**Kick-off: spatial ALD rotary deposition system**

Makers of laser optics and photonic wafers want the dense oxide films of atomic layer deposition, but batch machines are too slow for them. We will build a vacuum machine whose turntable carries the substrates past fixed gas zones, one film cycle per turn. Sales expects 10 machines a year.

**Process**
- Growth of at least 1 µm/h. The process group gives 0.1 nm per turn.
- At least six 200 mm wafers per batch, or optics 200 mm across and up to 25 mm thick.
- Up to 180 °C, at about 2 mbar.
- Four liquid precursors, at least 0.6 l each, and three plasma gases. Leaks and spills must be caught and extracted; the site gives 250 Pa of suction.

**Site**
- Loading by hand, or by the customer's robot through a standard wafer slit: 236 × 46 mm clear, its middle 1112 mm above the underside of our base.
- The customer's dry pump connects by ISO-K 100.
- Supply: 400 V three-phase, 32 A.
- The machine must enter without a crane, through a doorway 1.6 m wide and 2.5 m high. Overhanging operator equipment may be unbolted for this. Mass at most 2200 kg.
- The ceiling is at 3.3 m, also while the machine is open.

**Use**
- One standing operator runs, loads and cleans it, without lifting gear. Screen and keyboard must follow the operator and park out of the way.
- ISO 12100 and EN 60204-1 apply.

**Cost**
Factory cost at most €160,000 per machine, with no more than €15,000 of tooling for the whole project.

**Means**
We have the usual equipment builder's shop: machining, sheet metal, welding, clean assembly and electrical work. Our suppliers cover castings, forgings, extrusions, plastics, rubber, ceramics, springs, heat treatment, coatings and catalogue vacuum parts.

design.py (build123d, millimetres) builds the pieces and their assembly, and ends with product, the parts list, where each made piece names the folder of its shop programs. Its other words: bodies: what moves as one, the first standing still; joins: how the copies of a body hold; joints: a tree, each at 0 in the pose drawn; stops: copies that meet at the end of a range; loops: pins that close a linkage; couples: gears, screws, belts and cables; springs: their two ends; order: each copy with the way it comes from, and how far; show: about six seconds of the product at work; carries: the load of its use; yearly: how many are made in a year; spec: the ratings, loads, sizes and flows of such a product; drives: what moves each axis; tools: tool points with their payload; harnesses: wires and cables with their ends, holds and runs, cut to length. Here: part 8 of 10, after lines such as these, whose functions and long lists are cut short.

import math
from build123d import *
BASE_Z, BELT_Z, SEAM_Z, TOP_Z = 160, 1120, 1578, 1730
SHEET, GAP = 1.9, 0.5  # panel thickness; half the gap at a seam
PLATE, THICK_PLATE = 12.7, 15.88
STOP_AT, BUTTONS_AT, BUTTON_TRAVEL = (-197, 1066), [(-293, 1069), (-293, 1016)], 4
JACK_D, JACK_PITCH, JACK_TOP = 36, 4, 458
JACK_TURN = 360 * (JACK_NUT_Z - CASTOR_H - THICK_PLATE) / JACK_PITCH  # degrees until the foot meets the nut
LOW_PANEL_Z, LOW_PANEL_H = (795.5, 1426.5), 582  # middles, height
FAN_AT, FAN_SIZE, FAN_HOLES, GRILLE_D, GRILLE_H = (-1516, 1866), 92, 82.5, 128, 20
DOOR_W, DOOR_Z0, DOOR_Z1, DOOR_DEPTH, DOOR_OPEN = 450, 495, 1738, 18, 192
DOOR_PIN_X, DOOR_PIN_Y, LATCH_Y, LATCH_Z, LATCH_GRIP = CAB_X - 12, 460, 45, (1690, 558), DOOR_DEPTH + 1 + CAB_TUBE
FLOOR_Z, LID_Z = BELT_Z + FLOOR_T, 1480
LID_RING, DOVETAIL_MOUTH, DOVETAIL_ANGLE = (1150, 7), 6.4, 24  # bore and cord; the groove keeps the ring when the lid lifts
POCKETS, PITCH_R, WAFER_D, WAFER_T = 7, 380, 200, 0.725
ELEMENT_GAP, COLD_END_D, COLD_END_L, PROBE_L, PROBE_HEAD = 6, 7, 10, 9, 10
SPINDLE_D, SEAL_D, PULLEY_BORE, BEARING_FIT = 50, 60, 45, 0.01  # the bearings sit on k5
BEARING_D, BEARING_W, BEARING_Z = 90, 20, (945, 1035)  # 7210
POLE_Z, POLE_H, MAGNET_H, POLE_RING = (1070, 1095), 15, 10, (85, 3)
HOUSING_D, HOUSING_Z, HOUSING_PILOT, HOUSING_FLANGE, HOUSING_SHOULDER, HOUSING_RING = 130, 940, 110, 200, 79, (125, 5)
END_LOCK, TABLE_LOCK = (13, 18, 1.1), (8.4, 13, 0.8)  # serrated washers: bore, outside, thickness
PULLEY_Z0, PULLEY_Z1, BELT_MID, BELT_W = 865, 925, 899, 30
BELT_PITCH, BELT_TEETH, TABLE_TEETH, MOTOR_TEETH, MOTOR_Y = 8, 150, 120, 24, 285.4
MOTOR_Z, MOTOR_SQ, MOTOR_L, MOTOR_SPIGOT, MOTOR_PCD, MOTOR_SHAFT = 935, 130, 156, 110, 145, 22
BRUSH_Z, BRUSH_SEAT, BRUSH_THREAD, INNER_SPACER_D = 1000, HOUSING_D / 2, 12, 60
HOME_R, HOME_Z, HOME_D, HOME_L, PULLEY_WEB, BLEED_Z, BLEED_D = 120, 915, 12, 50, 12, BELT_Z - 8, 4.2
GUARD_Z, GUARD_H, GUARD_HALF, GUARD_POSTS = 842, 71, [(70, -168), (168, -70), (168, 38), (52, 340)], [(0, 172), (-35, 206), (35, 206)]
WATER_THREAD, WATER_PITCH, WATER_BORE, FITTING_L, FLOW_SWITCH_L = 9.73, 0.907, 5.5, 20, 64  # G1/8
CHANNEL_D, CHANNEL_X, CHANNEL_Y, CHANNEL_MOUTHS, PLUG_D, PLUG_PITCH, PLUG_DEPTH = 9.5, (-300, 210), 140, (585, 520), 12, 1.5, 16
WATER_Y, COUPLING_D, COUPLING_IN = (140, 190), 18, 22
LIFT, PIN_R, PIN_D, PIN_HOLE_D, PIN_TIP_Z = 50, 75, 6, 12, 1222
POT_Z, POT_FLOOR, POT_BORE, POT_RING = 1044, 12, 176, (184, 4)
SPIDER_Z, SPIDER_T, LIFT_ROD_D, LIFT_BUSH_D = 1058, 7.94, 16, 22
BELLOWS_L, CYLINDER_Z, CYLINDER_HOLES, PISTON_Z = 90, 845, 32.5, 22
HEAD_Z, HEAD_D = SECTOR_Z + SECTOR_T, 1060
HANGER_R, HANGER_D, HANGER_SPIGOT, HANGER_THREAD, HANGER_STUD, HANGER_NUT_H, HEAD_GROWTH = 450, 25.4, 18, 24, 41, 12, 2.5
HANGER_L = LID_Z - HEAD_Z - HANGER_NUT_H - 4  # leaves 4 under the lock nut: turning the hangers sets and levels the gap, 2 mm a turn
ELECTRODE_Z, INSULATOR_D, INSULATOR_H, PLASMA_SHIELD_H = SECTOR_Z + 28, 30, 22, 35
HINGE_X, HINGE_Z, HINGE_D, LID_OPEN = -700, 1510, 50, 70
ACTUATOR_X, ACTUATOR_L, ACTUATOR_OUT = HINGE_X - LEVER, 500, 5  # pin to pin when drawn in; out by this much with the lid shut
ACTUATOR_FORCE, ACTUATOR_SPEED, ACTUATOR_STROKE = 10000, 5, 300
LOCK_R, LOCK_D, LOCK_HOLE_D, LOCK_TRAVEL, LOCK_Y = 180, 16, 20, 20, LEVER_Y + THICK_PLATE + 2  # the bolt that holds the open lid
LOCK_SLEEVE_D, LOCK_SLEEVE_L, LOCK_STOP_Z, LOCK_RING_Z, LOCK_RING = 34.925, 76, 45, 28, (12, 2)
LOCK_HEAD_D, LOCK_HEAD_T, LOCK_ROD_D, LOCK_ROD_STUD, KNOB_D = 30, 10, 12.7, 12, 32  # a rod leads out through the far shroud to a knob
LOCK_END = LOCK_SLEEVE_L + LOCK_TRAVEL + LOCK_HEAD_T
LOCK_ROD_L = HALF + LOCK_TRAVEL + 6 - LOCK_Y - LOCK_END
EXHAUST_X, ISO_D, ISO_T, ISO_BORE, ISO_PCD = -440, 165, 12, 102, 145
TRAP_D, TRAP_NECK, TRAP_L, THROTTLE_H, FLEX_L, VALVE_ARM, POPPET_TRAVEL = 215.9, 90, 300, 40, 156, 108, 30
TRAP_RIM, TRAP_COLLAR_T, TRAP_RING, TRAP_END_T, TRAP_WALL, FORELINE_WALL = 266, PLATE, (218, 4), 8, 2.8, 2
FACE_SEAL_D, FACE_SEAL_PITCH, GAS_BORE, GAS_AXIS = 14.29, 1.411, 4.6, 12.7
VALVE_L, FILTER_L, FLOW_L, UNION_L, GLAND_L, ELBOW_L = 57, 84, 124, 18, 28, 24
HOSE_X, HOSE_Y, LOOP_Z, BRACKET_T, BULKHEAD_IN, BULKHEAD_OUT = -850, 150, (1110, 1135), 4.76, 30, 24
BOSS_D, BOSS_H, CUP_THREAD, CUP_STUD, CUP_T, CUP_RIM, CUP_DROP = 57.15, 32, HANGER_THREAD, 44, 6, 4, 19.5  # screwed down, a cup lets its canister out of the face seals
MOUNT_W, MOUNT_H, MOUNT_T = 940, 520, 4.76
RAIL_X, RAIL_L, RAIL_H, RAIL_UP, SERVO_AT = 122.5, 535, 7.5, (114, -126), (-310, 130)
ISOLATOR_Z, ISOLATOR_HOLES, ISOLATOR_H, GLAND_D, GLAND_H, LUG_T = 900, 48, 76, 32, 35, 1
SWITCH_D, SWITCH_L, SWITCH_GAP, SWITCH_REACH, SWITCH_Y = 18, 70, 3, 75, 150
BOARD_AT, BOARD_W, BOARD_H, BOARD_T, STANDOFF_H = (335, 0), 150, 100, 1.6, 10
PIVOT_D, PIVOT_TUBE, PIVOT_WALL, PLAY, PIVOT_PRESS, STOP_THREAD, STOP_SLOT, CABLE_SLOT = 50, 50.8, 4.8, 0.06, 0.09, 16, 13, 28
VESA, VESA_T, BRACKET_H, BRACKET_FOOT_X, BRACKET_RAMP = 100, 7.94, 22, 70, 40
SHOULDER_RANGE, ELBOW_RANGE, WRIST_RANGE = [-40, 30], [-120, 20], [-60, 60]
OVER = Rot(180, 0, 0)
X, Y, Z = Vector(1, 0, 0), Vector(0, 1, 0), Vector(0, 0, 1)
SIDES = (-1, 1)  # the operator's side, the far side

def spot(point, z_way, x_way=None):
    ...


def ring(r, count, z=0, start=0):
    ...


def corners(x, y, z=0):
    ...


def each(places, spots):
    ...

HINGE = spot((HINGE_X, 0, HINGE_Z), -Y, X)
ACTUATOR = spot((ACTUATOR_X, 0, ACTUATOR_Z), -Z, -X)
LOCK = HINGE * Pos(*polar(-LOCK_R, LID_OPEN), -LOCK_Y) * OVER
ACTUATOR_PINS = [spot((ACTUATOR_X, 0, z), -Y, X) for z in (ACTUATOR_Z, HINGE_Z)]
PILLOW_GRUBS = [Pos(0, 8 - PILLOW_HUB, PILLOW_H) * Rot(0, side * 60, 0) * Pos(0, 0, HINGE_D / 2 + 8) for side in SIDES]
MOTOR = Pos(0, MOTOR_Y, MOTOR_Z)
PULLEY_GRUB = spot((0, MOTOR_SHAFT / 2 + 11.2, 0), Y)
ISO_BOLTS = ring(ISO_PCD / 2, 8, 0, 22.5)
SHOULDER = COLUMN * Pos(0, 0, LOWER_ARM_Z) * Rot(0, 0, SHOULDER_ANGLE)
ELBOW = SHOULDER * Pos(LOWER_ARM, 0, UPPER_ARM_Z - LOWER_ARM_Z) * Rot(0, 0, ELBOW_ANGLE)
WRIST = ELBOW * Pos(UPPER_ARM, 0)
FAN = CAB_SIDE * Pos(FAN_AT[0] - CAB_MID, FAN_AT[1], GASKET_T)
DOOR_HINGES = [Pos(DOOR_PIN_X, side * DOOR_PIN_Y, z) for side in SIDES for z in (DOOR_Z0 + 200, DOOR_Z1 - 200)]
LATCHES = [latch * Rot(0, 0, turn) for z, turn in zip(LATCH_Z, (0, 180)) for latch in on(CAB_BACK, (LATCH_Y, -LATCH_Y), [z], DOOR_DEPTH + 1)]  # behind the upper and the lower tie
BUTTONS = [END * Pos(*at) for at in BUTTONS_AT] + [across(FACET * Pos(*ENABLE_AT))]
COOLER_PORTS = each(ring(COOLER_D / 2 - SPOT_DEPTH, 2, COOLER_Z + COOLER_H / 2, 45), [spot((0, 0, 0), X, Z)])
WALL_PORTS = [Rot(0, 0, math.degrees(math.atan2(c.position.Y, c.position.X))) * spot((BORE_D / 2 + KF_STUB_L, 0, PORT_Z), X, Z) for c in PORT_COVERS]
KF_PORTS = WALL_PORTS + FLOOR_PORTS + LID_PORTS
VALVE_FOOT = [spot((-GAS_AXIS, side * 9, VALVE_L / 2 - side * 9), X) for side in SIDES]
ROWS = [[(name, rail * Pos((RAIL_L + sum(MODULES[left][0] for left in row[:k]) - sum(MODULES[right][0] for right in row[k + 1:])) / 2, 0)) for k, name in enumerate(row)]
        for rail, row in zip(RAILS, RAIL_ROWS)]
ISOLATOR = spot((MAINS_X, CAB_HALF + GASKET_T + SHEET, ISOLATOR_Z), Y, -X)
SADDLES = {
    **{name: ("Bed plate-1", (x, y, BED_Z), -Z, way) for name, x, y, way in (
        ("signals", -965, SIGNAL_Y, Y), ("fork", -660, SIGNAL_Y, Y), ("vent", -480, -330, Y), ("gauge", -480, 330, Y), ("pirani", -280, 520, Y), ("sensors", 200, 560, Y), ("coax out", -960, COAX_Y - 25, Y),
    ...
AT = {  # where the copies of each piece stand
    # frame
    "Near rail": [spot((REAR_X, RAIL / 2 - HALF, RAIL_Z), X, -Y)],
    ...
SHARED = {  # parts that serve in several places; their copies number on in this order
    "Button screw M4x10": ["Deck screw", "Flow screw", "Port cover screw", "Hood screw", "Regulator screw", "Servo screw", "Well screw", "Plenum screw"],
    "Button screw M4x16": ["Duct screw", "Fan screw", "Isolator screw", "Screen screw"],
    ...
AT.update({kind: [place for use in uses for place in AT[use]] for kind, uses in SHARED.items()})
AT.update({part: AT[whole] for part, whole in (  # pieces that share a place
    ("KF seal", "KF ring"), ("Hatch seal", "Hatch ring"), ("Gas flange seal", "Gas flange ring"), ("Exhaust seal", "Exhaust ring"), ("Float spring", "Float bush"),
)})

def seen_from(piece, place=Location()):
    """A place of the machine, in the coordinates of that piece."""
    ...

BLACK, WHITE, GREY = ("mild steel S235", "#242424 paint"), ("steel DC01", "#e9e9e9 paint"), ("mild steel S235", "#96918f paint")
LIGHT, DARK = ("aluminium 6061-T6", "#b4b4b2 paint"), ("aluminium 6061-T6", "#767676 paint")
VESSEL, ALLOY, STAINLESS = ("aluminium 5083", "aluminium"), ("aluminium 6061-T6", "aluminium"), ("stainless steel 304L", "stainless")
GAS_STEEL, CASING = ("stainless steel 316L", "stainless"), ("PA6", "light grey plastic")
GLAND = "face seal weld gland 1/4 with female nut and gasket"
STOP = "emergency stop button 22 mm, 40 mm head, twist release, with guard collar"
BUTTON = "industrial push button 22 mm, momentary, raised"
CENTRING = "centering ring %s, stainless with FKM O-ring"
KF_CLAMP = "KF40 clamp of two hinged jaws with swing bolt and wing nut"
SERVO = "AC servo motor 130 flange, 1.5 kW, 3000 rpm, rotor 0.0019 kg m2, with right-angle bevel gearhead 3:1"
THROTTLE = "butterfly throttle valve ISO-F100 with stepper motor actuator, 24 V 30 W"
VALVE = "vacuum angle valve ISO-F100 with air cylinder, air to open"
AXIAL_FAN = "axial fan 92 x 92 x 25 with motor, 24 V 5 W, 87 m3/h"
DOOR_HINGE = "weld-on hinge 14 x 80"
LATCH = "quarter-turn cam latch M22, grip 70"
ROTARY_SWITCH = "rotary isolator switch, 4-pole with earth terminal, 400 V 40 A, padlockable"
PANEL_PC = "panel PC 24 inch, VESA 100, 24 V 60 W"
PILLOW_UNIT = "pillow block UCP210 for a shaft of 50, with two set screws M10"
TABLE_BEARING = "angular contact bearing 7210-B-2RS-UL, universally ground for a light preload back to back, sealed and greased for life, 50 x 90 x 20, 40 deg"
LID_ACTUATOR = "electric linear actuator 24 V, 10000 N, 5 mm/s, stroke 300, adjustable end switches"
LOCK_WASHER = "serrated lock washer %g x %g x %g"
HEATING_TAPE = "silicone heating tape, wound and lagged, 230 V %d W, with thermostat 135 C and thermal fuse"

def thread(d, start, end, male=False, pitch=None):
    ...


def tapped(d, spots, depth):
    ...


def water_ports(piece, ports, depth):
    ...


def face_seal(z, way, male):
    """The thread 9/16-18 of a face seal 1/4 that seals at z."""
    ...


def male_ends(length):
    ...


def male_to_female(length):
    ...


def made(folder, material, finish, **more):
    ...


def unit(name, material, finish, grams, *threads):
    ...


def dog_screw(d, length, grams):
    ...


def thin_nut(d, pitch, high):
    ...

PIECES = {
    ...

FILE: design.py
    "Dock pad": made("dock_pad", "aluminium 6061-T6", BLACK[1]),
    "Stop guard": unit(STOP, "PA6", "#aab4c2 plastic", 60, thread(22, (0, 0, 0), (0, 0, -14), True, 1.5)),
    "Stop head": unit(STOP, "PA6", "#d5121e plastic", 20),
    "Button barrel": unit(BUTTON, "PA6", "black plastic", 12, thread(22, (0, 0, 0), (0, 0, -14), True, 1.5)),
    "Button cap": unit(BUTTON, "PC", "white plastic", 3),
    "Contact block": unit("contact block and fixing ring for 22 mm buttons, two poles, 24 V 2 A", "PA6", "grey plastic", 25, thread(22, (0, 0, 0), (0, 0, -12), False, 1.5)),
    "Near shroud": made("near_shroud", *WHITE),
    "Far shroud": made("far_shroud", *WHITE),
    "Facet shroud": made("facet_shroud", *WHITE),
    "End shroud": made("end_shroud", *WHITE),
    "Lid switch": unit("inductive safety switch, flat bar 186 x 30 x 25, range 15 mm, 24 V", "PBT-GF30", "yellow plastic", 190, *[thread(5, (x, 0, 0), (x, 0, -14)) for x in (-83, 83)]),
    "Port cover": made("port_cover", "stainless steel 304", "#a3a3a1 paint"),
    "Deck": made("deck", *WHITE),
    "Hood": made("hood", *WHITE),
    "Hood rib": made("hood_rib", *WHITE),
    "Near cheek": made("near_cheek", *WHITE),
    "Far cheek": made("far_cheek", *WHITE),
    "Cover top": made("cover_top", *WHITE),
    "Front skirt": made("front_skirt", *WHITE),
    "Near skirt": made("near_skirt", *WHITE),
    "Far skirt": made("far_skirt", *WHITE),
    "Cover ring": made("cover_ring", *ALLOY),
    "Cover post": made("cover_post", *ALLOY),
    "Chamber floor": made("chamber_floor", *VESSEL),
    "Chamber wall": made("chamber_wall", *VESSEL),
    "Chamber flange": made("chamber_flange", *VESSEL),
    "Slit port": made("slit_port", *VESSEL),
    "Slit channel": made("slit_channel", *VESSEL),
    "Slit seal": unit("O-ring 210 x 5, FKM", "rubber FKM", "black rubber", 24),
    "Slit blank": made("slit_blank", *STAINLESS),
    "Slit claw": made("slit_claw", *STAINLESS),
    "Liner": made("liner", *STAINLESS),
    "Flue wall": made("flue_wall", *STAINLESS),
    "Flue cap": made("flue_cap", *STAINLESS),
    "Flue tunnel": made("flue_tunnel", *STAINLESS),
    "KF stub": made("kf_stub", *VESSEL),
    "KF ring": unit(CENTRING % "KF40", "stainless steel 304", "stainless", 6),
    "KF seal": unit(CENTRING % "KF40", "rubber FKM", "black rubber", 5.4),
    "KF clamp jaw": unit(KF_CLAMP, "aluminium", "aluminium", 30),
    "KF clamp": unit(KF_CLAMP, "aluminium", "aluminium", 50),
    "KF blank": unit("KF blank flange KF40, stainless", "stainless steel 304", "stainless", 77),
    "Monitor window": unit("vacuum viewport KF40, fused silica, with fibre collimator", "stainless steel 304", "stainless", 190),
    "Heater feedthrough": unit("vacuum feedthrough KF40, FKM compression gland for six sheathed tails of 4; air-side terminal head 400 V 16 A with star point and socket M23", "stainless steel 304", "stainless", 520),
    "Thermocouple feedthrough": unit("thermocouple vacuum feedthrough KF40, 2 pairs type K", "stainless steel 304", "stainless", 170),
    "Plasma feedthrough": unit("electrical vacuum feedthrough KF40, 1 x 5 A, 5 kV, coaxial, alumina-sleeved, with insulated lead", "stainless steel 304", "stainless", 180),
    "Capacitance gauge": unit("capacitance gauge KF40, 10 mbar, heated 100 C, 24 V 12 W", "stainless steel 304", "stainless", 900),
    "Pirani gauge": unit("vacuum gauge KF40, Pirani with piezo cell that reads against atmosphere, 24 V 1 W", "stainless steel 304", "blue plastic", 190),
    "Vent valve": unit("vent valve KF40 to face seal 1/4, normally shut, 24 V 4 W", "stainless steel 304", "stainless", 420, thread(FACE_SEAL_D, (-42, 0, 46), (-30, 0, 46), True, FACE_SEAL_PITCH)),
    "Relief valve": unit("overpressure relief valve KF40, vacuum-tight, closed body with outlet for hose 16, opens at 20 mbar", "stainless steel 304", "stainless", 260),
    "Vent tee": unit("solenoid valve with tee body: face seal 1/4 female, hose 6 in, valved branch for hose 6, vacuum-tight, normally shut, 24 V 2 W", *GAS_STEEL, 210, face_seal(0, -1, False)),
    "Heater post": made("heater_post", "ceramic Al2O3", "white ceramic"),
    "Heat shield": made("heat_shield", *STAINLESS),
    "Element strap": made("element_strap", *STAINLESS),
    "Heater plate": made("heater_plate", *ALLOY),
    "Inner element": unit("tubular heater 8 x 8, ring 550, 230 V 1500 W, with two mineral-insulated cold tails", "stainless steel 304", "stainless", 480),
    "Middle element": unit("tubular heater 8 x 8, ring 700, 230 V 1900 W, with two mineral-insulated cold tails", "stainless steel 304", "stainless", 610),
    "Outer element": unit("tubular heater 8 x 8, ring 940, 230 V 2600 W, with two mineral-insulated cold tails", "stainless steel 304", "stainless", 820),
    "Thermocouple": unit("screw-in thermocouple type K, M6, with leads for vacuum, to 400 C", "stainless steel 316L", "stainless", 9, thread(6, (0, 0, 0), (0, 0, PROBE_L), True)),
    "Table probe": unit("sheathed thermocouple type K, 3 x 112, vacuum fitting M8 with FKM ring, plug M12", "stainless steel 304", "stainless", 45, thread(8, (0, 0, 0), (0, 0, -10), True)),
    "Table": made("table", *ALLOY),
    "Hub": made("hub", "stainless steel 316L", "stainless"),
    "Carrier": made("carrier", *ALLOY),
    "Wafer": unit("silicon wafer 200 x 0.725", "silicon", "#59607a plastic", 53) | {"prop": True},
    "Test glass": unit("test glass 25.4 x 2, fused silica", "quartz glass", "clear", 2.2) | {"prop": True},
    "Spindle housing": made("spindle_housing", *STAINLESS),
    "Water jacket": made("water_jacket", *STAINLESS, threads=water_ports("Water jacket", COOLER_PORTS, 8)),
    "Water fitting": unit("push-in fitting G1/8 for hose 8, for water", "stainless steel 316", "stainless", 16, thread(WATER_THREAD, (0, 0, 0), (0, 0, -6), True, WATER_PITCH)),
    "Flow switch": unit("water flow switch 1 l/min, G1/8 to hose 8, plug M12, 24 V 0.1 A", "stainless steel 316", "stainless", 130, thread(WATER_THREAD, (0, 0, 0), (0, 0, -6), True, WATER_PITCH)),
    "Channel plug": unit("screw plug DIN 906 M12 x 1.5, with sealant", "stainless steel 316", "stainless", 6, thread(PLUG_D, (0, 0, 0), (0, 0, -10), True, PLUG_PITCH)),
    "Water coupling": unit("push-in bulkhead union M18 x 1 for hose 8, for water", "stainless steel 316", "stainless", 35, thread(COUPLING_D, (0, 0, 0), (0, 0, -16), True, 1)),
    "Bleed fitting": unit("fitting M5 for hose 6, with sealing ring and orifice 0.05", *GAS_STEEL, 8, thread(5, (0, 0, 0), (0, 0, -4), True)),
    "Spindle": made("spindle", "stainless steel 17-4PH", "stainless", threads=[thread(SPINDLE_D, (0, 0, PULLEY_Z1 - PULLEY_Z0), (0, 0, BEARING_Z[0] - 2 - PULLEY_Z0), True, 1.5)]),
    "Pole piece": made("pole_piece", "stainless steel 420", "stainless"),
    "Seal magnet": unit("ring magnet 89.8 x 68 x 10, samarium cobalt", "steel", "nickel", 225),
    "Bleed ring": made("bleed_ring", *STAINLESS),
    "Bearing spacer": made("bearing_spacer", *STAINLESS),
    "Bearing outer": unit(TABLE_BEARING, "bearing steel 100Cr6", "ground steel", 212),
    "Bearing inner": unit(TABLE_BEARING, "bearing steel 100Cr6 ring and rolling elements, cage", "ground steel", 258),
    "Inner spacer": made("inner_spacer", *STAINLESS),
    "Earthing brush": unit("shaft earthing brush, sprung silver-graphite in a screw-in holder M12, 10 A", "brass", "brass", 35, thread(BRUSH_THREAD, (0, 0, 0), (0, 0, -16), True)),
    "Lock nut": unit("precision lock nut M50 x 1.5, 70 x 14, radial screws", "steel", "blackened steel", 190, thread(SPINDLE_D, (0, 0, 0), (0, 0, 14), False, 1.5)),
    "Bearing cap": made("bearing_cap", *STAINLESS),
    "Parallel key": unit("parallel key 14 x 9 x 45", "steel C45", "steel", 42),
    "Thrust washer": made("thrust_washer", *STAINLESS),
    "Table pulley": unit("timing pulley HTD 8M, 120 teeth, 30 mm belt, bore 45, keyway", "aluminium", "aluminium", 3600, *tapped(8, [Pos(0, HOME_R, -PULLEY_WEB / 2)], PULLEY_WEB)),
    "Motor pulley": unit("timing pulley HTD 8M, 24 teeth, 30 mm belt, bore 22, keyway", "steel", "blackened steel", 650, *tapped(10, [PULLEY_GRUB], -7.4)),
    "Belt": unit("timing belt round-tooth 8 mm, 30 wide, endless, 1200 long, 150 teeth", "rubber", "black rubber", 172) | {"flexible": True},
    "Motor case": unit(SERVO, "aluminium and steel", "black paint", 12500),
    "Motor shaft": unit(SERVO, "steel C45", "steel", 690),
    "Motor plate": made("motor_plate", *ALLOY, threads=[thread(HOME_D, (0, HOME_R - MOTOR_Y, 0), (0, HOME_R - MOTOR_Y, PLATE), False, 1)]),
    "Home sensor": unit("inductive sensor M12 x 50, 4 mm, plug M12, 24 V 20 mA", "brass", "nickel", 25, thread(HOME_D, (0, 0, 0), (0, 0, HOME_L - 12), True, 1)),
    "Sensor nut": thin_nut(HOME_D, 1, 4),
    "Motor post": made("motor_post", *STAINLESS),
    "Guard post": made("guard_post", *STAINLESS),
    "Belt guard": made("belt_guard", "aluminium 5052-H32", "aluminium"),
    "Lift pot": made("lift_pot", *STAINLESS),
    "Lift bush": made("lift_bush", "PEEK", "#b5a58a plastic"),
    "Lift bellows": made("lift_bellows", "stainless steel 316L", "stainless"),
    "Lift spring": made("lift_spring", "spring steel", "zinc steel"),
    "Lift rod": made("lift_rod", *STAINLESS),
    "Lift spider": made("lift_spider", *STAINLESS),
    "Lift pin": made("lift_pin", "stainless steel 316L", "stainless"),
    "Lift post": made("lift_post", *STAINLESS),
    "Cylinder plate": made("cylinder_plate", *ALLOY),
    "Reed switch": unit("reed switch for a T-slot, with clamp screw and lead, 24 V 50 mA", "PA6", "black plastic", 1.5),
    "Cylinder body": unit("compact air cylinder 32 x 50, inside thread M8", "aluminium", "aluminium", 349,
                          thread(6, (-16.25, -16.25, 0), (-16.25, -16.25, 12)), thread(6, (-16.25, -16.25, 94), (-16.25, -16.25, 82)), thread(6, (-16.25, 16.25, 0), (-16.25, 16.25, 12)),
                          thread(6, (-16.25, 16.25, 94), (-16.25, 16.25, 82)), thread(6, (16.25, -16.25, 0), (16.25, -16.25, 12)), thread(6, (16.25, -16.25, 94), (16.25, -16.25, 82)),
                          thread(6, (16.25, 16.25, 0), (16.25, 16.25, 12)), thread(6, (16.25, 16.25, 94), (16.25, 16.25, 82)), thread(9.73, (0, -23.5, 8.2), (0, -16, 8.2), False, 0.907),
                          thread(9.73, (0, -23.5, 85.8), (0, -16, 85.8), False, 0.907)),
    "Cylinder rod": unit("compact air cylinder 32 x 50, inside thread M8", "stainless steel", "stainless steel", 73.6, thread(8, (0, 0, 101), (0, 0, 87))),
    "Lid": made("lid", *VESSEL),
    "Hatch neck": made("hatch_neck", *VESSEL),
    "Hatch flange": made("hatch_flange", *VESSEL),
    "Hatch blank": made("hatch_blank", *VESSEL),
    "Hatch ring": unit(CENTRING % "ISO400", "stainless steel 304", "stainless", 390),
    "Hatch seal": unit(CENTRING % "ISO400", "rubber FKM", "black rubber", 93),
    "Gas flange ring": unit(CENTRING % "ISO200", "stainless steel 304", "stainless", 114),
    "Gas flange seal": unit(CENTRING % "ISO200", "rubber FKM", "black rubber", 28.7),
    "Hatch claw": unit("claw of an ISO-K 400 double clamp, for M12", "steel", "zinc steel", 125),
    "Gas flange": made("gas_flange", "stainless steel 316L", "stainless"),
    "Hanger": made("hanger", *STAINLESS),
    "Thin nut M24": unit("thin nut ISO 8675 M24 x 2, A4, silver plated", "stainless steel 316", "stainless", 62, thread(HANGER_THREAD, (0, 0, 0), (0, 0, HANGER_NUT_H))),
    "Head plate": made("head_plate", *ALLOY),
    "Purge sector": made("purge_sector", *ALLOY),
    "Injector": made("injector", *ALLOY),
    "Collector": made("collector", *ALLOY),
    "Centre baffle": made("centre_baffle", *ALLOY),
    "Plasma shield": made("plasma_shield", *ALLOY),
    "Electrode": made("electrode", *ALLOY),
    "Electrode stud": made("electrode_stud", *STAINLESS),
    "Stud bush": made("stud_bush", "ceramic Al2O3", "white ceramic"),
    "Stud cap": made("stud_cap", *ALLOY),
    "Insulator": unit("alumina standoff insulator 30 x 22, M5 both ends, 5 kV", "alumina", "white ceramic", 58, thread(5, (0, 0, 0), (0, 0, 9)), thread(5, (0, 0, INSULATOR_H), (0, 0, INSULATOR_H - 7))),
    "Pillow block": unit(PILLOW_UNIT, "cast iron", "green paint", 2449),
    "Pillow insert": unit(PILLOW_UNIT, "bearing steel 100Cr6", "bright steel", 351, *tapped(10, each(PILLOW_GRUBS, [Pos(0, 0, -2)]), -6)),
    "Set screw M10x8": {"bought": "ISO4026 M10x8", "finish": "blackened steel"},
    "Hinge shaft": made("hinge_shaft", "structural steel S355", "blackened steel"),
    "Hinge spacer": made("hinge_spacer", "structural steel S355", "blackened steel"),
    "Lever": made("lever", "structural steel S355", "blackened steel"),
    "Lid arm": made("lid_arm", "steel C45", "nickel"),
    "Float bush": made("float_bush", "alloy steel 42CrMo4", "nickel"),
    "Float seat": made("float_seat", "alloy steel 42CrMo4", "nickel"),

    "Float spring": unit("disc spring DIN 2093 C, 45 x 22.4 x 1.25, 1890 N", "spring steel", "blackened steel", 12),
    "Actuator case": unit(LID_ACTUATOR, "aluminium and zinc", "aluminium", 3462),
    "Actuator rod": unit(LID_ACTUATOR, "stainless steel", "chrome", 1588),
    "Actuator pin": made("actuator_pin", "alloy steel 42CrMo4", "blackened steel"),
    "Actuator clip": {"bought": "DIN6799 9"},
    "Lock stand": made("lock_stand", *BLACK),
    "Lock sleeve": made("lock_sleeve", *BLACK),
    "Lock bolt": made("lock_bolt", "alloy steel 42CrMo4", "blackened steel", threads=[thread(8, (0, 0, LOCK_END), (0, 0, LOCK_END - 15))]),
    "Lock rod": made("lock_rod", *STAINLESS, threads=[thread(8, (0, 0, z), (0, 0, z + side * LOCK_ROD_STUD), True) for z, side in zip((0, LOCK_ROD_L), SIDES)]),
    "Lock knob": unit("ball knob DIN 319, 32, M8", "bakelite", "black plastic", 22, thread(8, (0, 0, 0), (0, 0, 15))),
    "Lock ring": {"bought": "ORING %dx%d" % LOCK_RING, "material": "rubber NBR"},
    "Lock stop": dog_screw(8, 16, 4),
    "Exhaust ring": unit(CENTRING % "ISO100", "stainless steel 304", "stainless", 56.2),
    "Exhaust seal": unit(CENTRING % "ISO100", "rubber FKM", "black rubber", 14.5),
    "Trap end": made("trap_end", *STAINLESS),
    "Trap neck": made("trap_neck", *STAINLESS),
    "Trap collar": made("trap_collar", *STAINLESS),
    "Trap shell": made("trap_shell", *STAINLESS),
    "Trap mesh": unit("knitted stainless mesh trap cartridge 150 x 250", "stainless steel 304", "steel", 1400),
    "Throttle body": unit(THROTTLE, "stainless steel 304", "stainless", 5200, *tapped(8, each([Pos(0, 0, -THROTTLE_H / 2)], ISO_BOLTS), THROTTLE_H)),
    "Throttle disc": unit(THROTTLE, "stainless steel 304", "stainless", 300),
    "Exhaust bellows": unit("formed bellows connector ISO-F100 x 156, stainless", "stainless steel 304", "stainless", 2900),
    "Valve body": unit(VALVE, "aluminium", "aluminium", 7400, *tapped(8, each([Pos(0, 0, VALVE_ARM) * OVER, spot((-VALVE_ARM, 0, 0), X, Y)], ISO_BOLTS), ISO_T)),
    "Valve poppet": unit(VALVE, "stainless steel 304", "stainless", 1300),
    "Foreline flange": made("foreline_flange", *STAINLESS),
    "Foreline": made("foreline", *STAINLESS),
    "Outlet flange": made("outlet_flange", *STAINLESS),
    "Pipe clamp": made("pipe_clamp", *ALLOY),
    "Cabinet post": made("cabinet_post", *GREY),
    "Cabinet sill": made("cabinet_sill", *GREY),
    "Cabinet wide rail": made("cabinet_wide_rail", *GREY),
    "Cabinet top rail": made("cabinet_top_rail", *GREY),
    "Cabinet tie": made("cabinet_tie", *GREY),
    "Cabinet roof": made("cabinet_roof", *GREY),
    "Gas box floor": made("gas_box_floor", *GREY),
    "Gas box wall": made("gas_box_wall", *GREY),
    "Lifting plate": made("lifting_plate", *GREY),
    "Eye bolt": unit("eye bolt DIN580 M8, 140 kg, stainless A2", "stainless steel 304", "stainless", 60, thread(8, (0, 0, 0), (0, 0, -13), True)),
    "Duct stub": made("duct_stub", "aluminium 6061-T6", GREY[1]),
    "Low gasket": made("low_gasket", "rubber EPDM", "black rubber"),
    "Top gasket": made("top_gasket", "rubber EPDM", "black rubber"),
    "Back gasket": made("back_gasket", "rubber EPDM", "black rubber"),
    "Cabinet panel": made("cabinet_panel", *GREY),
    "Isolator panel": made("isolator_panel", *GREY),
    "Gas box panel": made("gas_box_panel", *GREY),
    "Gas box back": made("gas_box_back", *GREY),
    "Fan panel": made("fan_panel", *GREY),
    "Fan duct": made("fan_duct", *GREY),
    "Fan frame": unit(AXIAL_FAN, "PBT-GF30", "black plastic", 70, *tapped(4, corners(FAN_HOLES, FAN_HOLES), -25)),
    "Fan rotor": unit(AXIAL_FAN, "PBT-GF30", "black plastic", 35),
    "Fan grille": made("fan_grille", "PA12", "#8d8d8b plastic"),
    "Service plate": made("service_plate", *BLACK),
    "Near door": made("near_door", *GREY),
    "Far door": made("far_door", *GREY),
    "Hinge pin half": unit(DOOR_HINGE, "mild steel S235", GREY[1], 60),
    "Hinge cap half": unit(DOOR_HINGE, "mild steel S235", GREY[1], 45),
    "Latch body": unit(LATCH, "zinc", "chrome", 70, thread(22, (0, 0, 0), (0, 0, -50), True, 1.5)),
    "Latch nut": thin_nut(22, 1.5, 4),
    "Latch spindle": unit(LATCH, "steel", "zinc steel", 45, thread(5, (0, 0, -LATCH_GRIP - 3.5), (0, 0, 10 - LATCH_GRIP))),
    "Latch cam": unit("flat cam, reach 53, 4 thick, for a quarter-turn latch", "steel", "zinc steel", 30),
    "Column back": made("column_back", *BLACK),
    "Column shelf": made("column_shelf", *BLACK),
    "Column gusset": made("column_gusset", *BLACK),
    "Column flange": made("column_flange", *LIGHT),
    "Column foot": made("column_foot", *LIGHT),
    "Column": made("column", "structural steel S355", DARK[1]),
    "Column washer": made("column_washer", "acetal (POM)", "black plastic"),
    "Shoulder": made("shoulder", *LIGHT),
    "Lower arm": made("lower_arm", *DARK),
    "Upper arm": made("upper_arm", *DARK),
    "Knuckle": made("knuckle", *LIGHT),
    "Elbow": made("elbow", *LIGHT),
    "Elbow pivot": made("elbow_pivot", "structural steel S355", "blackened steel"),
    "Stem": made("stem", "structural steel S355", LIGHT[1]),
    "Knuckle washer": made("knuckle_washer", "acetal (POM)", "grey plastic"),
    "Hole plug": unit("ribbed hole plug 50, head 76", "LDPE", "#4a4a4a plastic", 18),
    "Tray bracket": made("tray_bracket", *DARK),
    "Tray": made("tray", "aluminium 5052-H32", DARK[1]),
    "Screen mount": made("screen_mount", *LIGHT),
    "Screen plate": made("screen_plate", *LIGHT),
    "Screen case": unit(PANEL_PC, "aluminium", "#c9c9c7 paint", 5200, *tapped(4, corners(VESA, VESA), 10)),
    "Screen bezel": unit(PANEL_PC, "aluminium", "#626262 paint", 400),
    "Screen glass": unit(PANEL_PC, "glass", "#dfe3e8 plastic", 900),
    "Gas panel": made("gas_panel", *STAINLESS),
    "Gas elbow": unit("face seal elbow 1/4, female to male", *GAS_STEEL, 75, face_seal(0, 1, False)),
    "Hand valve": unit("diaphragm valve, face seal 1/4 male to female with gasket, quarter-turn knob, to 150 C", *GAS_STEEL, 270, *male_to_female(VALVE_L), *tapped(5, VALVE_FOOT, 9)),
    "Air valve": unit("diaphragm valve, face seal 1/4, opened by air at 6 bar, to 150 C", *GAS_STEEL, 231, *male_ends(VALVE_L), *tapped(5, VALVE_FOOT, 9)),
    "Flow controller": unit("thermal mass flow controller with foot plate, face seal 1/4 male to female with gasket, to 10 slm, 24 V 6 W", *GAS_STEEL, 810, *male_to_female(FLOW_L)),
    "Gas filter": unit("gas filter 3 nm, face seal 1/4 male to female with gasket, 15 slm", *GAS_STEEL, 142, *male_to_female(FILTER_L)),
    "Weld gland": unit(GLAND, *GAS_STEEL, 33, face_seal(0, -1, False)),
    "Hose end": unit("hose end, face seal 1/4 female, with gasket", *GAS_STEEL, 42, face_seal(0, -1, False)),
    "Plasma manifold": made("plasma_manifold", *GAS_STEEL),
    "Source header": made("source_header", *GAS_STEEL),
    "Vapour header": made("vapour_header", *GAS_STEEL),
    "Header clamp": made("header_clamp", *ALLOY),
    "Header cap": made("header_cap", *GAS_STEEL),
    "Plasma line": made("plasma_line", *GAS_STEEL),
    "Plasma link": made("plasma_link", *GAS_STEEL),
    "Near purge line": made("near_purge_line", *GAS_STEEL),
    "Far purge line": made("far_purge_line", *GAS_STEEL),
    "Carrier line": made("carrier_line", *GAS_STEEL),
    "Vapour line": made("vapour_line", *GAS_STEEL),
    "Bypass line": made("bypass_line", *GAS_STEEL),
    "Line tape": unit(HEATING_TAPE % 300, "silicone", "#c8551e rubber", 430),
    "Purge tube": made("purge_tube", *GAS_STEEL),
    "Plasma tube": made("plasma_tube", *GAS_STEEL),
    "Vapour tube": made("vapour_tube", *GAS_STEEL),
    "Vapour well": made("vapour_well", *GAS_STEEL),
    "Well heater": unit("slotted sleeve heater 21.6 x 13 x 165, element cast in brass, 230 V 50 W, with thermostat 135 C and thermal fuse", "brass", "nickel", 280),
    "Tube tape": unit(HEATING_TAPE % 150, "silicone", "#c8551e rubber", 220),
    "Lid connector": unit("face seal connector 1/4 male, weld socket 12.7", *GAS_STEEL, 45, face_seal(0, 1, True)),
    "Tube clamp": made("tube_clamp", *ALLOY),
    "Hose bracket": made("hose_bracket", *BLACK),
    "Bulkhead arm": made("bulkhead_arm", "PEEK", "#b5a58a plastic"),
    "Gas bulkhead": unit("face seal bulkhead connector 1/4 male, tube stub 6.35", *GAS_STEEL, 55, face_seal(BULKHEAD_OUT, -1, True), face_seal(0, -1, True)),
    "Bulkhead nut": unit("jam nut 9/16-18", *GAS_STEEL, 7, thread(FACE_SEAL_D, (0, 0, 0), (0, 0, 6), False, FACE_SEAL_PITCH)),
    "Canister": made("canister", *GAS_STEEL),
    "Canister lid": made("canister_lid", *GAS_STEEL),
    "Short tube": made("short_tube", *GAS_STEEL),
    "Source jacket": unit("heating jacket 100 x 125, 230 V 250 W, with thermocouple and thermal cut-out", "aluminium", "aluminium", 900),
    "Valve jacket": unit("wrap-round silicone heating jacket with press studs, for a canister's lid and valves, 230 V 80 W, with thermostat 135 C and thermal fuse", "silicone", "#c8551e rubber", 330),
    "Source shelf": made("source_shelf", *STAINLESS),
    "Source box": made("source_box", *STAINLESS),
    "Box roof": made("box_roof", *STAINLESS),
    "Box frame": made("box_frame", *STAINLESS),
    "Box gasket": made("box_gasket", "foam", "black rubber"),
    "Extract pipe": made("extract_pipe", *STAINLESS),
    "Extract plenum": made("extract_plenum", *GREY),
    "Joint shroud": made("joint_shroud", *STAINLESS),
    "Hose stub": made("hose_stub", *STAINLESS),
    "Source boss": made("source_boss", *STAINLESS, threads=[thread(CUP_THREAD, (0, 0, 0), (0, 0, BOSS_H))]),
    "Source cup": made("source_cup", *ALLOY, threads=[thread(CUP_THREAD, (0, 0, -3), (0, 0, -CUP_STUD), True)]),
    "Cabinet wall": made("cabinet_wall", *GREY),
    "Cabinet floor": made("cabinet_floor", *GREY),
    "Mounting plate": made("mounting_plate", "mild steel S235", "zinc steel"),
    "Mounting rail": unit(f"top-hat rail 35 x 7.5, {RAIL_L} long", "steel", "zinc steel", 190),
    "Rail clamp": unit("screw end clamp for a top-hat rail 35", *CASING, 10),
    "Main switch": unit("main switch with residual current breaker, 4-pole, 400 V 32 A, lockable", *CASING, 480),
    "Three-pole breaker": unit("rail breaker 3-pole C16, 400 V", *CASING, 360),
    "One-pole breaker": unit("rail breaker 1-pole C6, 230 V", *CASING, 120),
    "Contactor": unit("safety contactor 3-pole 400 V 25 A, mirror contact, coil 24 V", *CASING, 530),
    "Control supply": unit("rail supply 230 V to 24 V 20 A, 480 W", "aluminium", "aluminium", 1500),
    "Circuit protector": unit("electronic circuit breaker for a rail, 24 V, 8 channels of 1 to 10 A", *CASING, 170),
    "Heater relay": unit("rail solid state relay with heat sink, 230 V 20 A, control 24 V", "PA6", "black plastic", 250),
    "Terminal row": unit("row of 24 rail and earth terminals 32 A, wire to 6 mm2", *CASING, 260),
    "Controller": unit("PLC with two bus ports, 14 in, 10 out, 24 V 12 W", *CASING, 500),
    "Digital module": unit("PLC module 16 in, 16 out, 24 V 3 W", *CASING, 310),
    "Analogue module": unit("PLC module 6 analogue or thermocouple in, 2 out, 24 V 2 W", *CASING, 220),
    "Safety relay": unit("two-channel safety relay with delayed contacts, 24 V 3 W", "PA6", "yellow plastic", 190),
    "Heat limiter": unit("safety temperature limiter, type K, 24 V 2 W", *CASING, 160),
    "Lid reverser": unit("reversing relay for a DC motor, current limit, 24 V 10 A", *CASING, 150),
    "Servo drive": unit("servo drive 1.5 kW, 400 V, 5.4 A, with heat sink and built-in braking resistor, 80 x 180 x 180", "pc-abs v0", "dark grey plastic", 2300),
    "Plasma supply": unit("DC plasma supply with arc cut-out, 400 V to 800 V 1.2 A, 1000 W", "aluminium", "grey paint", 6500),
    "Valve island": unit("valve island, 18 pilot valves 3/2, one normally open behind a check valve, 24 V 0.5 W each, 6 bar", "aluminium", "aluminium", 1600),
    "Spectrometer": unit("fibre spectrometer 350 to 1650 nm with halogen lamp, 24 V 30 W", "aluminium", "black paint", 2400),
    "Floor duct": made("floor_duct", "galvanised steel DX51D", "zinc steel"),
    "Tie rod": made("tie_rod", *BLACK),
    "Grommet 20": unit("grommet for a hole of 20 in sheet of 1.9, bore 14", "rubber EPDM", "black rubber", 2),
    "Draught switch": unit("differential pressure switch, 20 to 200 Pa, nipple M12 x 1, plug M12, 24 V 0.1 A", *CASING, 90, thread(HOME_D, (0, 0, 0), (0, 0, 12), True, 1)),
    "Tie saddle": unit("cable tie saddle 19 x 19 for bonding, to 200 C", "PEEK", "#b5a58a plastic", 1.5),
    "Air fitting": unit("push-in fitting G1/8 for hose 6, with flow restrictor", "brass", "nickel", 14, thread(9.73, (0, 0, 0), (0, 0, -6), True, 0.907)),
    "Air regulator": unit("air filter and regulator G1/4 with gauge and push-in fittings, 0.5 to 10 bar", "aluminium", "aluminium", 290, *tapped(4, ring(14, 2), 10)),
    "Nitrogen regulator": unit("nitrogen filter and regulator G1/4 with gauge and hose fittings, 0.1 to 2 bar", "aluminium", "aluminium", 290, *tapped(4, ring(14, 2), 10)),
    "Grommet 40": unit("grommet for a hole of 40 in sheet of 1.9, bore 34", "rubber EPDM", "black rubber", 5),
    "Cable bush": unit("ribbed cable bush for a hole of 34", "LDPE", "black plastic", 3),
    "Mains gland": unit("cable gland M32 x 1.5, for cable 13 to 21", *CASING, 35, thread(GLAND_D, (0, 0, 0), (0, 0, -12), True, 1.5)),
    "Gland nut": thin_nut(GLAND_D, 1.5, 7),
    "Isolator body": unit(ROTARY_SWITCH, *CASING, 210, *tapped(4, corners(ISOLATOR_HOLES, ISOLATOR_HOLES, -SHEET), -10)),
    "Isolator front": unit(ROTARY_SWITCH, "PA6", "yellow plastic", 25),
    "Isolator knob": unit(ROTARY_SWITCH, "PA6", "#d5121e plastic", 25),
    "Earth stud": unit("weld stud ISO 13918 PT, M6 x 16", "steel", "copper", 4, thread(6, (0, 0, 1), (0, 0, 17), True)),
    "Nut M6": {"bought": "ISO4032 M6", "finish": "stainless"},
    "Wiring duct": unit("slotted wiring duct 40 x 80, 520 long, fingers broken out at three places", "PVC", "grey plastic", 200),
    "Duct cover": unit("snap-on cover for a wiring duct 40, 520 long", "PVC", "grey plastic", 60),
    "Interlock board": made("interlock_board", "FR4", "green plastic"),
    "Board standoff": unit("hexagon standoff M3 x 10, male and female", "brass", "nickel", 2, thread(3, (0, 0, 0), (0, 0, -6), True), thread(3, (0, 0, STANDOFF_H), (0, 0, STANDOFF_H - 6))),
    "Board screw": {"bought": "ISO7380 M3x6", "finish": "stainless"},
    "Switch bracket": made("switch_bracket", *BLACK, threads=tapped(SWITCH_D, [Location()], BRACKET_T)),
    "Guard switch": unit("inductive safety switch M18 x 70, 5 mm, plug M12, 24 V 100 mA", "brass", "nickel", 65, thread(SWITCH_D, (0, 0, 0), (0, 0, 15 - SWITCH_L), True, 1)),
    "Thin nut M18": thin_nut(SWITCH_D, 1, 4),
    "Castor screw": {"bought": "ISO4762 M10x20", "finish": "stainless"},
    "Cap screw M12x25": {"bought": "ISO4762 M12x25", "finish": "blackened steel"},
    "Button screw M5x12": {"bought": "ISO7380 M5x12", "finish": "stainless"},
    "Cap screw M6x20": {"bought": "ISO4762 M6x20", "finish": "stainless"},
    "Clinch nut": {"bought": "CLINCH M4", "finish": "zinc steel"},
    "Button screw M4x10": {"bought": "ISO7380 M4x10", "finish": "stainless"},
    "Button screw M5x8": {"bought": "ISO7380 M5x8", "finish": "stainless"},
    "Cap screw M10x80": {"bought": "ISO4762 M10x80", "finish": "stainless"},
    "Cap screw M8x35": {"bought": "ISO4762 M8x35", "finish": "stainless"},
    "Claw bolt": {"bought": "ISO4017 M12x65", "finish": "zinc steel"},
    "Claw nut": {"bought": "ISO4032 M12", "finish": "zinc steel"},
    "Liner screw": {"bought": "ISO4762 M6x10", "finish": "stainless"},  # bought vented, like those of heater, table, spindle and gas head; named by their standard
    "Table lock washer": unit(LOCK_WASHER % TABLE_LOCK, "stainless steel 304", "stainless", 0.5),
    "Table screw": {"bought": "ISO4762 M8x40", "finish": "stainless"},
    "Cap screw M10x40": {"bought": "ISO4762 M10x40", "finish": "stainless"},
    "Spider set screw": {"bought": "ISO4026 M4x10", "finish": "stainless"},
    "End lock washer": unit(LOCK_WASHER % END_LOCK, "stainless steel 304", "stainless", 1),
    "Vented screw M12x30": {"bought": "ISO4762 M12x30", "finish": "stainless"},
    "Cap screw M8x25": {"bought": "ISO4762 M8x25", "finish": "stainless"},
    "Vented screw M6x45": {"bought": "ISO4762 M6x45", "finish": "stainless"},
    "Vented screw M5x16": {"bought": "ISO4762 M5x16", "finish": "stainless"},
    "Pillow bolt": {"bought": "ISO4762 M16x50", "finish": "stainless"},
    "Arm bolt": {"bought": "ISO4762 M16x100", "finish": "stainless"},
    "Pipe clamp screw": {"bought": "ISO4762 M8x100", "finish": "stainless"},
    "Button screw M4x16": {"bought": "ISO7380 M4x16", "finish": "stainless"},
    "Stop screw M16": dog_screw(STOP_THREAD, 20, 22),
    "Button screw M6x12": {"bought": "ISO7380 M6x12", "finish": "stainless"},
    "Button screw M8x16": {"bought": "ISO7380 M8x16", "finish": "stainless"},
    "Lid dowel": {"bought": "ISO2338 12x30", "finish": "stainless"},
    "Carrier pin": {"bought": "ISO2338 4x10", "finish": "stainless"},
    "Lid seal": {"bought": "ORING %dx%d" % LID_RING, "material": "rubber FKM"},
    "Spindle seal": {"bought": "ORING %dx%d" % HOUSING_RING, "material": "rubber FKM"},
    "Lift seal": {"bought": "ORING %dx%d" % POT_RING, "material": "rubber FKM"},
    "Pole seal": {"bought": "ORING %dx%d" % POLE_RING, "material": "rubber FKM"},
    "Cap screw M6x70": {"bought": "ISO4762 M6x70", "finish": "stainless"},
    "Trap seal": {"bought": "ORING %dx%d" % TRAP_RING, "material": "rubber FKM"},
}

for stud, size, length, long, holder in (("Motor post", 10, BELT_Z - MOTOR_Z, 18, "Chamber floor"), ("Hanger", HANGER_THREAD, LID_Z - HEAD_Z, HEAD_Z + HANGER_L + HANGER_STUD - LID_Z, "Lid"), ("Lift post", 6, POT_Z - CYLINDER_Z, 7, "Lift pot"),
                                         ("Guard post", 6, MOTOR_Z - PLATE - GUARD_Z, 11, "Motor plate"),
                                         ("Lift rod", 10, SPIDER_Z - POT_Z + BELLOWS_L, SPIDER_T, "Lift spider"), ("Lift pin", 4, 0, 1 - SPIDER_T, "Lift spider"), ("Electrode stud", 5, 0, -10, "Electrode")):
    PIECES[stud].setdefault("threads", []).append(thread(size, (0, 0, length), (0, 0, length + long), True))
    PIECES[holder].setdefault("threads", []).extend(tapped(size, [seen_from(holder, place) * Pos(0, 0, length) for place in AT[stud]], long))


def named(piece, k):
    for kind, uses in SHARED.items():
        if piece in uses:
            return f"{kind}-{k + sum(len(AT[use]) for use in uses[:uses.index(piece)])}"
    return f"{piece}-{k}"


def copies(*pieces):
    """All copies of those pieces; a name with a number is one copy."""
    return [name for piece in pieces for name in (some(piece, 1, len(AT[piece])) if piece in AT else [piece])]


def some(piece, first, last):
    return [named(piece, k) for k in range(first, last + 1)]


def nth(k, *pieces):
    return [named(piece, k) for piece in pieces]


def join(how, these, those):
    """Shares these copies out evenly among those."""
    these, those = (copies(*([names] if isinstance(names, str) else names)) for names in (these, those))
    return [[name, those[k * len(those) // len(these)], how] for k, name in enumerate(these)]


def place_of(copy):
    piece, _, number = copy.rpartition("-")
    return AT[piece][int(number) - 1]


def axis_of(place):
    return [round(v, 6) for v in Plane(place).z_dir]


def put(way, travel, *pieces):
    return [{"put": copies(*pieces), "from": list(way), "travel": travel}]


def each_from(way, travel, *pieces):
    return [step for piece in pieces for step in put(way, travel, piece)]


def fit(travel, *pieces):
    """Each copy comes in along its own z; a negative travel, from behind."""
    steps = []
    for piece in pieces:
        ways = {}
        for copy in copies(*([piece] if isinstance(piece, str) else piece)):
            ways.setdefault(tuple(math.copysign(1, travel) * v for v in axis_of(place_of(copy))), []).append(copy)
        steps += [step for way, names in ways.items() for step in put(way, abs(travel), *names)]
    return steps


def lead(moves, *pieces):
    """Each copy comes in alone; the moves lead from its place outward."""
    return [{"put": [copy], "path": [list(move) for move in moves]} for copy in copies(*pieces)]


def group(name, first, steps, way, travel, *onward):
    return [{"group": name, "steps": [{"put": copies(*first)}, *steps]}, *(lead([way * travel, *onward], f"@{name}") if onward else put(way, travel, f"@{name}"))]


def joint(name, kind, base, place, span=None, **more):
    return {"name": name, "type": kind, "on": base, "moves": name, "at": list(place.position), "axis": axis_of(place), **({"range": span} if span else {}), **more}


def flange_screws(first, last, *drop):
    """Screws that are brought in from the end panel's side, round the pipe."""
    return [step for screw in some("Exhaust screw", first, last) for step in
            lead([Plane(place_of(screw)).z_dir * 35, Y * math.copysign(120, place_of(screw).position.Y), *drop, X * 1400], screw)]


def kf_jaw(copy):
    place = Plane(place_of(copy))
    return lead([place.y_dir * 80, Z * -380] if place.origin.Z < BELT_Z else [place.y_dir * 40], copy)


def kf_joints(first, last):
    return [step for k in range(first, last + 1) for step in
            put(axis_of(KF_PORTS[k - 1]), 12, *nth(k, "KF ring", "KF seal")) + fit(12 if k <= len(WALL_PORTS) else 130, KF_UNITS[k - 1])
            + kf_jaw(f"KF clamp jaw-{k}") + kf_jaw(f"KF clamp-{k}")]


def header_valves(k):
    return (fit(10, some("Header cap", 2 * k - 1, 2 * k), named("Header stub", k)) + put(-Z, 20, *some("Header gland", 4 * k - 3, 4 * k))
            + put(-Z, 20, *some("Air valve", 4 * k + 3, 4 * k + 6)))


def on_mount(k, *pieces):
    """Those of the copies that sit on the power plate (1) or the control plate (2)."""
    return [copy for copy in copies(*pieces) if abs(place_of(copy).position.Z - LOW_PANEL_Z[k - 1]) < MOUNT_H / 2]


def saddles_on(*pieces):
    return [named("Cable saddle", k) for k, (copy, *_) in enumerate(SADDLES.values(), 1) if copy in copies(*pieces)]


KF_UNITS = copies("KF blank", "Relief valve", "Monitor window-1", "Heater feedthrough", "Thermocouple feedthrough", "Capacitance gauge", "Pirani gauge", "Vent valve", "Monitor window-2", "Plasma feedthrough")
KF_JOINT = "KF stub", "KF ring", "KF seal", "KF clamp", "KF clamp jaw"
ISO_RING = "Exhaust ring", "Exhaust seal"
BOTH_HEADERS = copies("Source header", "Vapour header")
LID_TUBES = ["Plasma tube", "Purge tube", "Vapour tube"]
ROW_COPIES = [[f"{name}-{AT[name].index(place) + 1}" for name, place in row] for row in ROWS]
SIDE_RAILS, DOORS = ["Near rail-1", "Far rail-1"], ["Near door-1", "Far door-1"]
PILLOW = "Pillow block", "Pillow insert"
FOUR, THREE, TWO = (1, 2, 3, 4), (1, 2, 3), (1, 2)

BODIES = {
    "frame": ["Bed plate-1"],
    "table": copies("Spindle", "Bearing inner", "Inner spacer", "Lock nut", "Spindle key", "End washer", "End lock washer", "End screw", "Table pulley", "Hub", "Table", "Table lock washer", "Table screw",
                    "Carrier", "Carrier pin", "Wafer", "Test glass", "Home flag"),
    "motor": copies("Motor shaft", "Motor pulley", "Pulley grub"),
    "wafer lift": copies("Cylinder rod", "Lift rod", "Lift spider", "Spider set screw", "Lift pin"),
    "lid": copies("Lid", "Hinge shaft", "Pillow insert", "Pillow grub", "Hinge spacer", "Lever", "Lid arm", "Hinge key", "Arm set screw", "Arm bolt", "Float bush", "Lid seat", "Float spring", "Actuator pin-2", "Actuator clip-2", "Hatch neck", "Hatch flange", "Hatch ring",
                  "Hatch seal", "Hatch blank", "Hatch claw", "Claw bolt", "Claw nut", "Gas flange ring", "Gas flange seal", "Gas flange", "Gas flange screw", *LID_TUBES,
                  "Lid connector", *some("Hose end", 5, 8), "Tube clamp", "Tube clamp screw", "Hanger", "Hanger screw", "Head plate", "Purge sector", "Injector", "Centre baffle",
                  "Hanger nut", "Hanger washer", "Collector", "Collector screw", "Stud cap", "Stud cap screw", "Bond screw", "Vapour well", "Well heater", "Well screw", "Joint shroud-2",
                  "Sector screw", "Plasma shield", "Shield screw", "Electrode", "Insulator", "Insulator screw", "Cover post", "Cover ring", "Cover ring screw", "Cover top", "Front skirt", "Near skirt",
                  "Far skirt", "Cover screw", *nth(15, *KF_JOINT), *nth(16, *KF_JOINT), *KF_UNITS[-2:], "Electrode stud", "Stud bush", "Stud screw", "Tube tape", named("Earth screw", 3), *saddles_on("Lid")),
    "actuator": ["Actuator case-1"],
    "actuator rod": ["Actuator rod-1"],
    "lid lock": copies("Lock bolt", "Lock ring", "Lock rod", "Lock knob"),
    "throttle": ["Throttle disc-1"],
    "isolation valve": ["Valve poppet-1"],
    "fan": ["Fan rotor-1"],
    "shoulder": copies("Shoulder", "Shoulder stop", "Lower arm", "Knuckle-1", named("Knuckle stop", 1), "Knuckle washer-1", "Hole plug-1", *some("Socket screw", 1, 2)),
    "elbow": copies("Elbow", "Elbow pivot", "Elbow cap", "Upper arm", "Knuckle-2", named("Knuckle stop", 2), "Knuckle washer-2", "Hole plug-2", *some("Socket screw", 3, 4)),
    "wrist": copies("Stem", "Tray bracket", "Tray", "Tray screw", "Screen mount", "Screen plate", "Stem set screw", "Screen case", "Screen bezel", "Screen glass", "Screen screw", "Cable bush-2", named("Tie mount", 21)),
    "stop button": ["Stop head-1"],
    "isolator": ["Isolator knob-1"],
    **{f"lid button {k}": [f"Button cap-{k}"] for k in THREE},
    **{f"door {k}": [DOORS[k - 1], *copies("Latch body", "Latch nut")[k - 1::2], *some("Hinge cap half", 2 * k - 1, 2 * k)] for k in TWO},
    **{f"latch {k}": nth(k, "Latch spindle", "Latch cam", "Latch screw") for k in FOUR},
    **{f"jack {k}": [f"Jack screw-{k}", f"Jack foot-{k}", f"Castor plate-{k}", *some("Castor screw", 4 * k - 3, 4 * k)] for k in FOUR},
    **{f"swivel {k}": [f"Castor fork-{k}"] for k in FOUR},
    **{f"wheel {k}": [f"Castor wheel-{k}"] for k in FOUR},
}

JOINTS = [
    joint("table", "hinge", "frame", Pos(0, 0, BEARING_Z[1])),
    joint("motor", "hinge", "frame", MOTOR),
    joint("wafer lift", "slide", "frame", AT["Cylinder rod"][0], [0, LIFT]),
    joint("lid", "hinge", "frame", HINGE, [0, LID_OPEN]),
    joint("actuator", "hinge", "frame", ACTUATOR_PINS[0]),
    joint("actuator rod", "slide", "actuator", ACTUATOR, [-ACTUATOR_OUT, ACTUATOR_STROKE - ACTUATOR_OUT]),
    joint("lid lock", "slide", "frame", LOCK * OVER, [0, LOCK_TRAVEL], after={"lid": LID_OPEN}, holds_by=["Lock ring-1", "Lock sleeve-1"]),
    joint("throttle", "hinge", "frame", AT["Throttle disc"][0] * Rot(-90, 0, 0), [0, 90]),
    joint("isolation valve", "slide", "frame", AT["Valve poppet"][0], [0, POPPET_TRAVEL]),
    joint("fan", "hinge", "frame", FAN),
    joint("shoulder", "hinge", "frame", SHOULDER, SHOULDER_RANGE),
    joint("elbow", "hinge", "shoulder", ELBOW, ELBOW_RANGE),
    joint("wrist", "hinge", "elbow", WRIST, WRIST_RANGE),
    joint("stop button", "slide", "frame", AT["Stop head"][0] * OVER, [0, BUTTON_TRAVEL]),
    joint("isolator", "hinge", "frame", ISOLATOR, [0, 90]),
    *[joint(f"lid button {k}", "slide", "frame", BUTTONS[k - 1] * OVER, [0, BUTTON_TRAVEL]) for k in THREE],
    joint("door 1", "hinge", "frame", DOOR_HINGES[0], [0, DOOR_OPEN], after={"latch 1": 90, "latch 3": 90}, lifts_off=True),
    joint("door 2", "hinge", "frame", DOOR_HINGES[2] * OVER, [0, DOOR_OPEN], after={"latch 2": 90, "latch 4": 90}, lifts_off=True),
    joint("latch 1", "hinge", "door 1", LATCHES[0] * OVER, [0, 90]),
    joint("latch 2", "hinge", "door 2", LATCHES[1], [0, 90]),
    joint("latch 3", "hinge", "door 1", LATCHES[2], [0, 90]),
    joint("latch 4", "hinge", "door 2", LATCHES[3] * OVER, [0, 90]),
    *[joint(f"jack {k}", "screw", "frame", AT["Jack nut"][k - 1], [0, JACK_TURN], pitch=JACK_PITCH, holds_by=nth(k, "Jack screw", "Jack nut")) for k in FOUR],  # the thread locks itself
    *[joint(f"swivel {k}", "hinge", f"jack {k}", AT["Jack foot"][k - 1]) for k in FOUR],
    *[joint(f"wheel {k}", "hinge", f"swivel {k}", AT["Castor wheel"][k - 1]) for k in FOUR],
]

JOINS = [
    # base frame, MIG
    *join("weld", "Facet rail", SIDE_RAILS), *join("weld", "Facet rail", "End rail"), *join("weld", ["Foot rail", "Bay rail"], "Near rail"), *join("weld", ["Foot rail", "Bay rail"], "Far rail"),
    *join("weld", "Plinth low rail", "Cross rail-1"), *join("weld", "Plinth low rail", "Plinth end rail"), *join("weld", "Plinth web", "Plinth low rail"), *join("weld", "Plinth web", "Plinth top rail"),
    *join("weld", "Plinth cross rail", named("Plinth top rail", 1)), *join("weld", "Plinth cross rail", named("Plinth top rail", 2)),
    *[seam for post in ("Rear post", "Bay post", "Seam post") for seam in join("weld", post, SIDE_RAILS)],
    *join("weld", "Front post", "Facet rail"), *join("weld", "Jack pad", "Facet rail"), *join("weld", "Jack pad", "Front post"), *join("weld", ["Near corner strip", "Far corner strip"], "Dock bar"),
    *join("weld", ["Near corner strip", "Far corner strip"], "Facet rail"), *join("weld", [*SIDE_RAILS, "End rail"], "Drip floor"), *join("weld", "Plinth low rail", "Drip floor"),
    *join("weld", ["Rear post", "Bay post", "Seam post", "Front post", "Near corner strip", "Far corner strip", "Lift beam", "Side frame", "Facet frame", "Shroud post", "Deck post"], "Bed plate"),
    *join("weld", "Rail bush", [*["Near rail"] * 2, *["Plinth top rail"] * 2]),
    *join("weld", "Foot bush", ["Foot rail", "Plinth end rail"]), *join("weld", "Cable tube", "Near rail"), *join("weld", "Lock sleeve", "Lock stand"),
    *join("weld", ["Hinge stand", "Lock stand"], "Lift beam-1"), *join("weld", "Stand cap", "Hinge stand"), *join("weld", "Mast", "Lift beam-2"), *join("weld", ["Mast", "Mast lug"], "Mast head"),
    # jacks and the column's bracket, MIG
    *join("weld", "Jack shelf", "Jack back"), *join("weld", "Jack gusset", "Jack back"), *join("weld", "Jack gusset", "Jack shelf"), *join("weld", "Jack nut", "Jack shelf"), *join("weld", "Jack screw", "Jack foot"),
    *join("weld", ["Column shelf", "Column gusset"], "Column back"), *join("weld", "Column gusset", "Column shelf"), *join("weld", "Lever", "Hinge shaft"),
    *join("weld", "Column foot", "Column flange"), *join("weld", "Screen plate", "Screen mount"),
    # cabinet, hood and top cover, MIG; sheet is stitched
    *[seam for rail in ("Cabinet sill", "Cabinet lower rail", "Cabinet upper rail", "Cabinet top rail") for post in ("Cabinet rear post", "Cabinet front post") for seam in join("weld", rail, post)],
    *[seam for k in TWO for seam in join("weld", "Cabinet tie", [named("Cabinet rear post", k), named("Cabinet front post", k)])],
    *join("weld", ["Cabinet top rail", "Lifting plate"], "Cabinet roof"), *join("weld", ["Cabinet tie-2", "Cabinet tie-5"], "Gas box floor"), *join("weld", "Cabinet front post", "Gas box wall"),
    *join("weld", ["Fan duct", "Cabinet upper rail"], "Gas box floor"), *join("weld", "Fan duct", named("Cabinet upper rail", 1)),
    *join("weld", "Hinge pin half", "Cabinet rear post"), *join("weld", "Hinge cap half", DOORS), *join("weld", "Hood rib", "Hood"), *join("weld", ["Front skirt", "Near skirt", "Far skirt"], "Cover top"),
    # vacuum parts, TIG from the inside
    *join("weld", "Slit channel", "Slit port"), *join("weld", "Slit channel-2", "Slit channel-1"),
    *join("weld", ["Chamber floor", "Chamber flange", "Slit channel", *some("KF stub", 1, 8)], "Chamber wall"), *join("weld", some("KF stub", 9, 14), "Chamber floor"),
    *join("weld", ["Hatch neck", *some("KF stub", 15, 16)], "Lid"), *join("weld", "Hatch flange", "Hatch neck"),
    *join("weld", ["Flue wall", "Flue cap"], "Liner"), *join("weld", ["Flue tunnel", "Flue cap"], "Flue wall"), *join("weld", "Water jacket", "Spindle housing"),
    *join("weld", "Trap collar", "Trap shell"), *join("weld", "Trap end", "Trap neck"), *join("weld", some("Foreline flange", 2, 3), "Trap neck"),
    *join("weld", ["Foreline flange-1", "Outlet flange"], "Foreline"), *join("weld", "Lift bellows", "Lift pot"),  # its lower end is welded to the lift rod, which is another body
    *[grip for jaw in ("KF clamp", "KF clamp jaw") for grip in join("clamp", jaw, "KF stub") + join("clamp", jaw, KF_UNITS)], *join("clamp", "Hatch claw", ["Hatch blank", "Hatch flange"]),
    *join("press", ["Inner element", "Middle element", "Outer element"], "Heater plate"), *join("press", "Lid dowel", "Chamber flange"), *join("press", "Carrier pin", "Table"),
    *join("press", "Lift bush", "Lift pot"), *join("press", "Bearing inner", "Spindle"), *join("clamp", "Reed switch", "Cylinder body"),
    *join("glue", ["Screen bezel", "Screen glass"], "Screen case"), *join("press", ["Elbow pivot", "Elbow cap"], "Elbow"), *join("press", "Knuckle cap", "Knuckle"),
    *join("press", "Hood nut", "Deck"), *join("press", "Duct nut", "Cabinet roof"),
    *join("rests", ["Carrier", "Test glass"], "Table"), *join("rests", "Wafer", some("Carrier", 2, POCKETS)), *join("rests", "Trap mesh", "Trap end-1"),
    *[["Heat shield-1", post, "rests"] for post in copies("Heater post")], *[["Heater plate-1", strap, "rests"] for strap in copies("Element strap")],
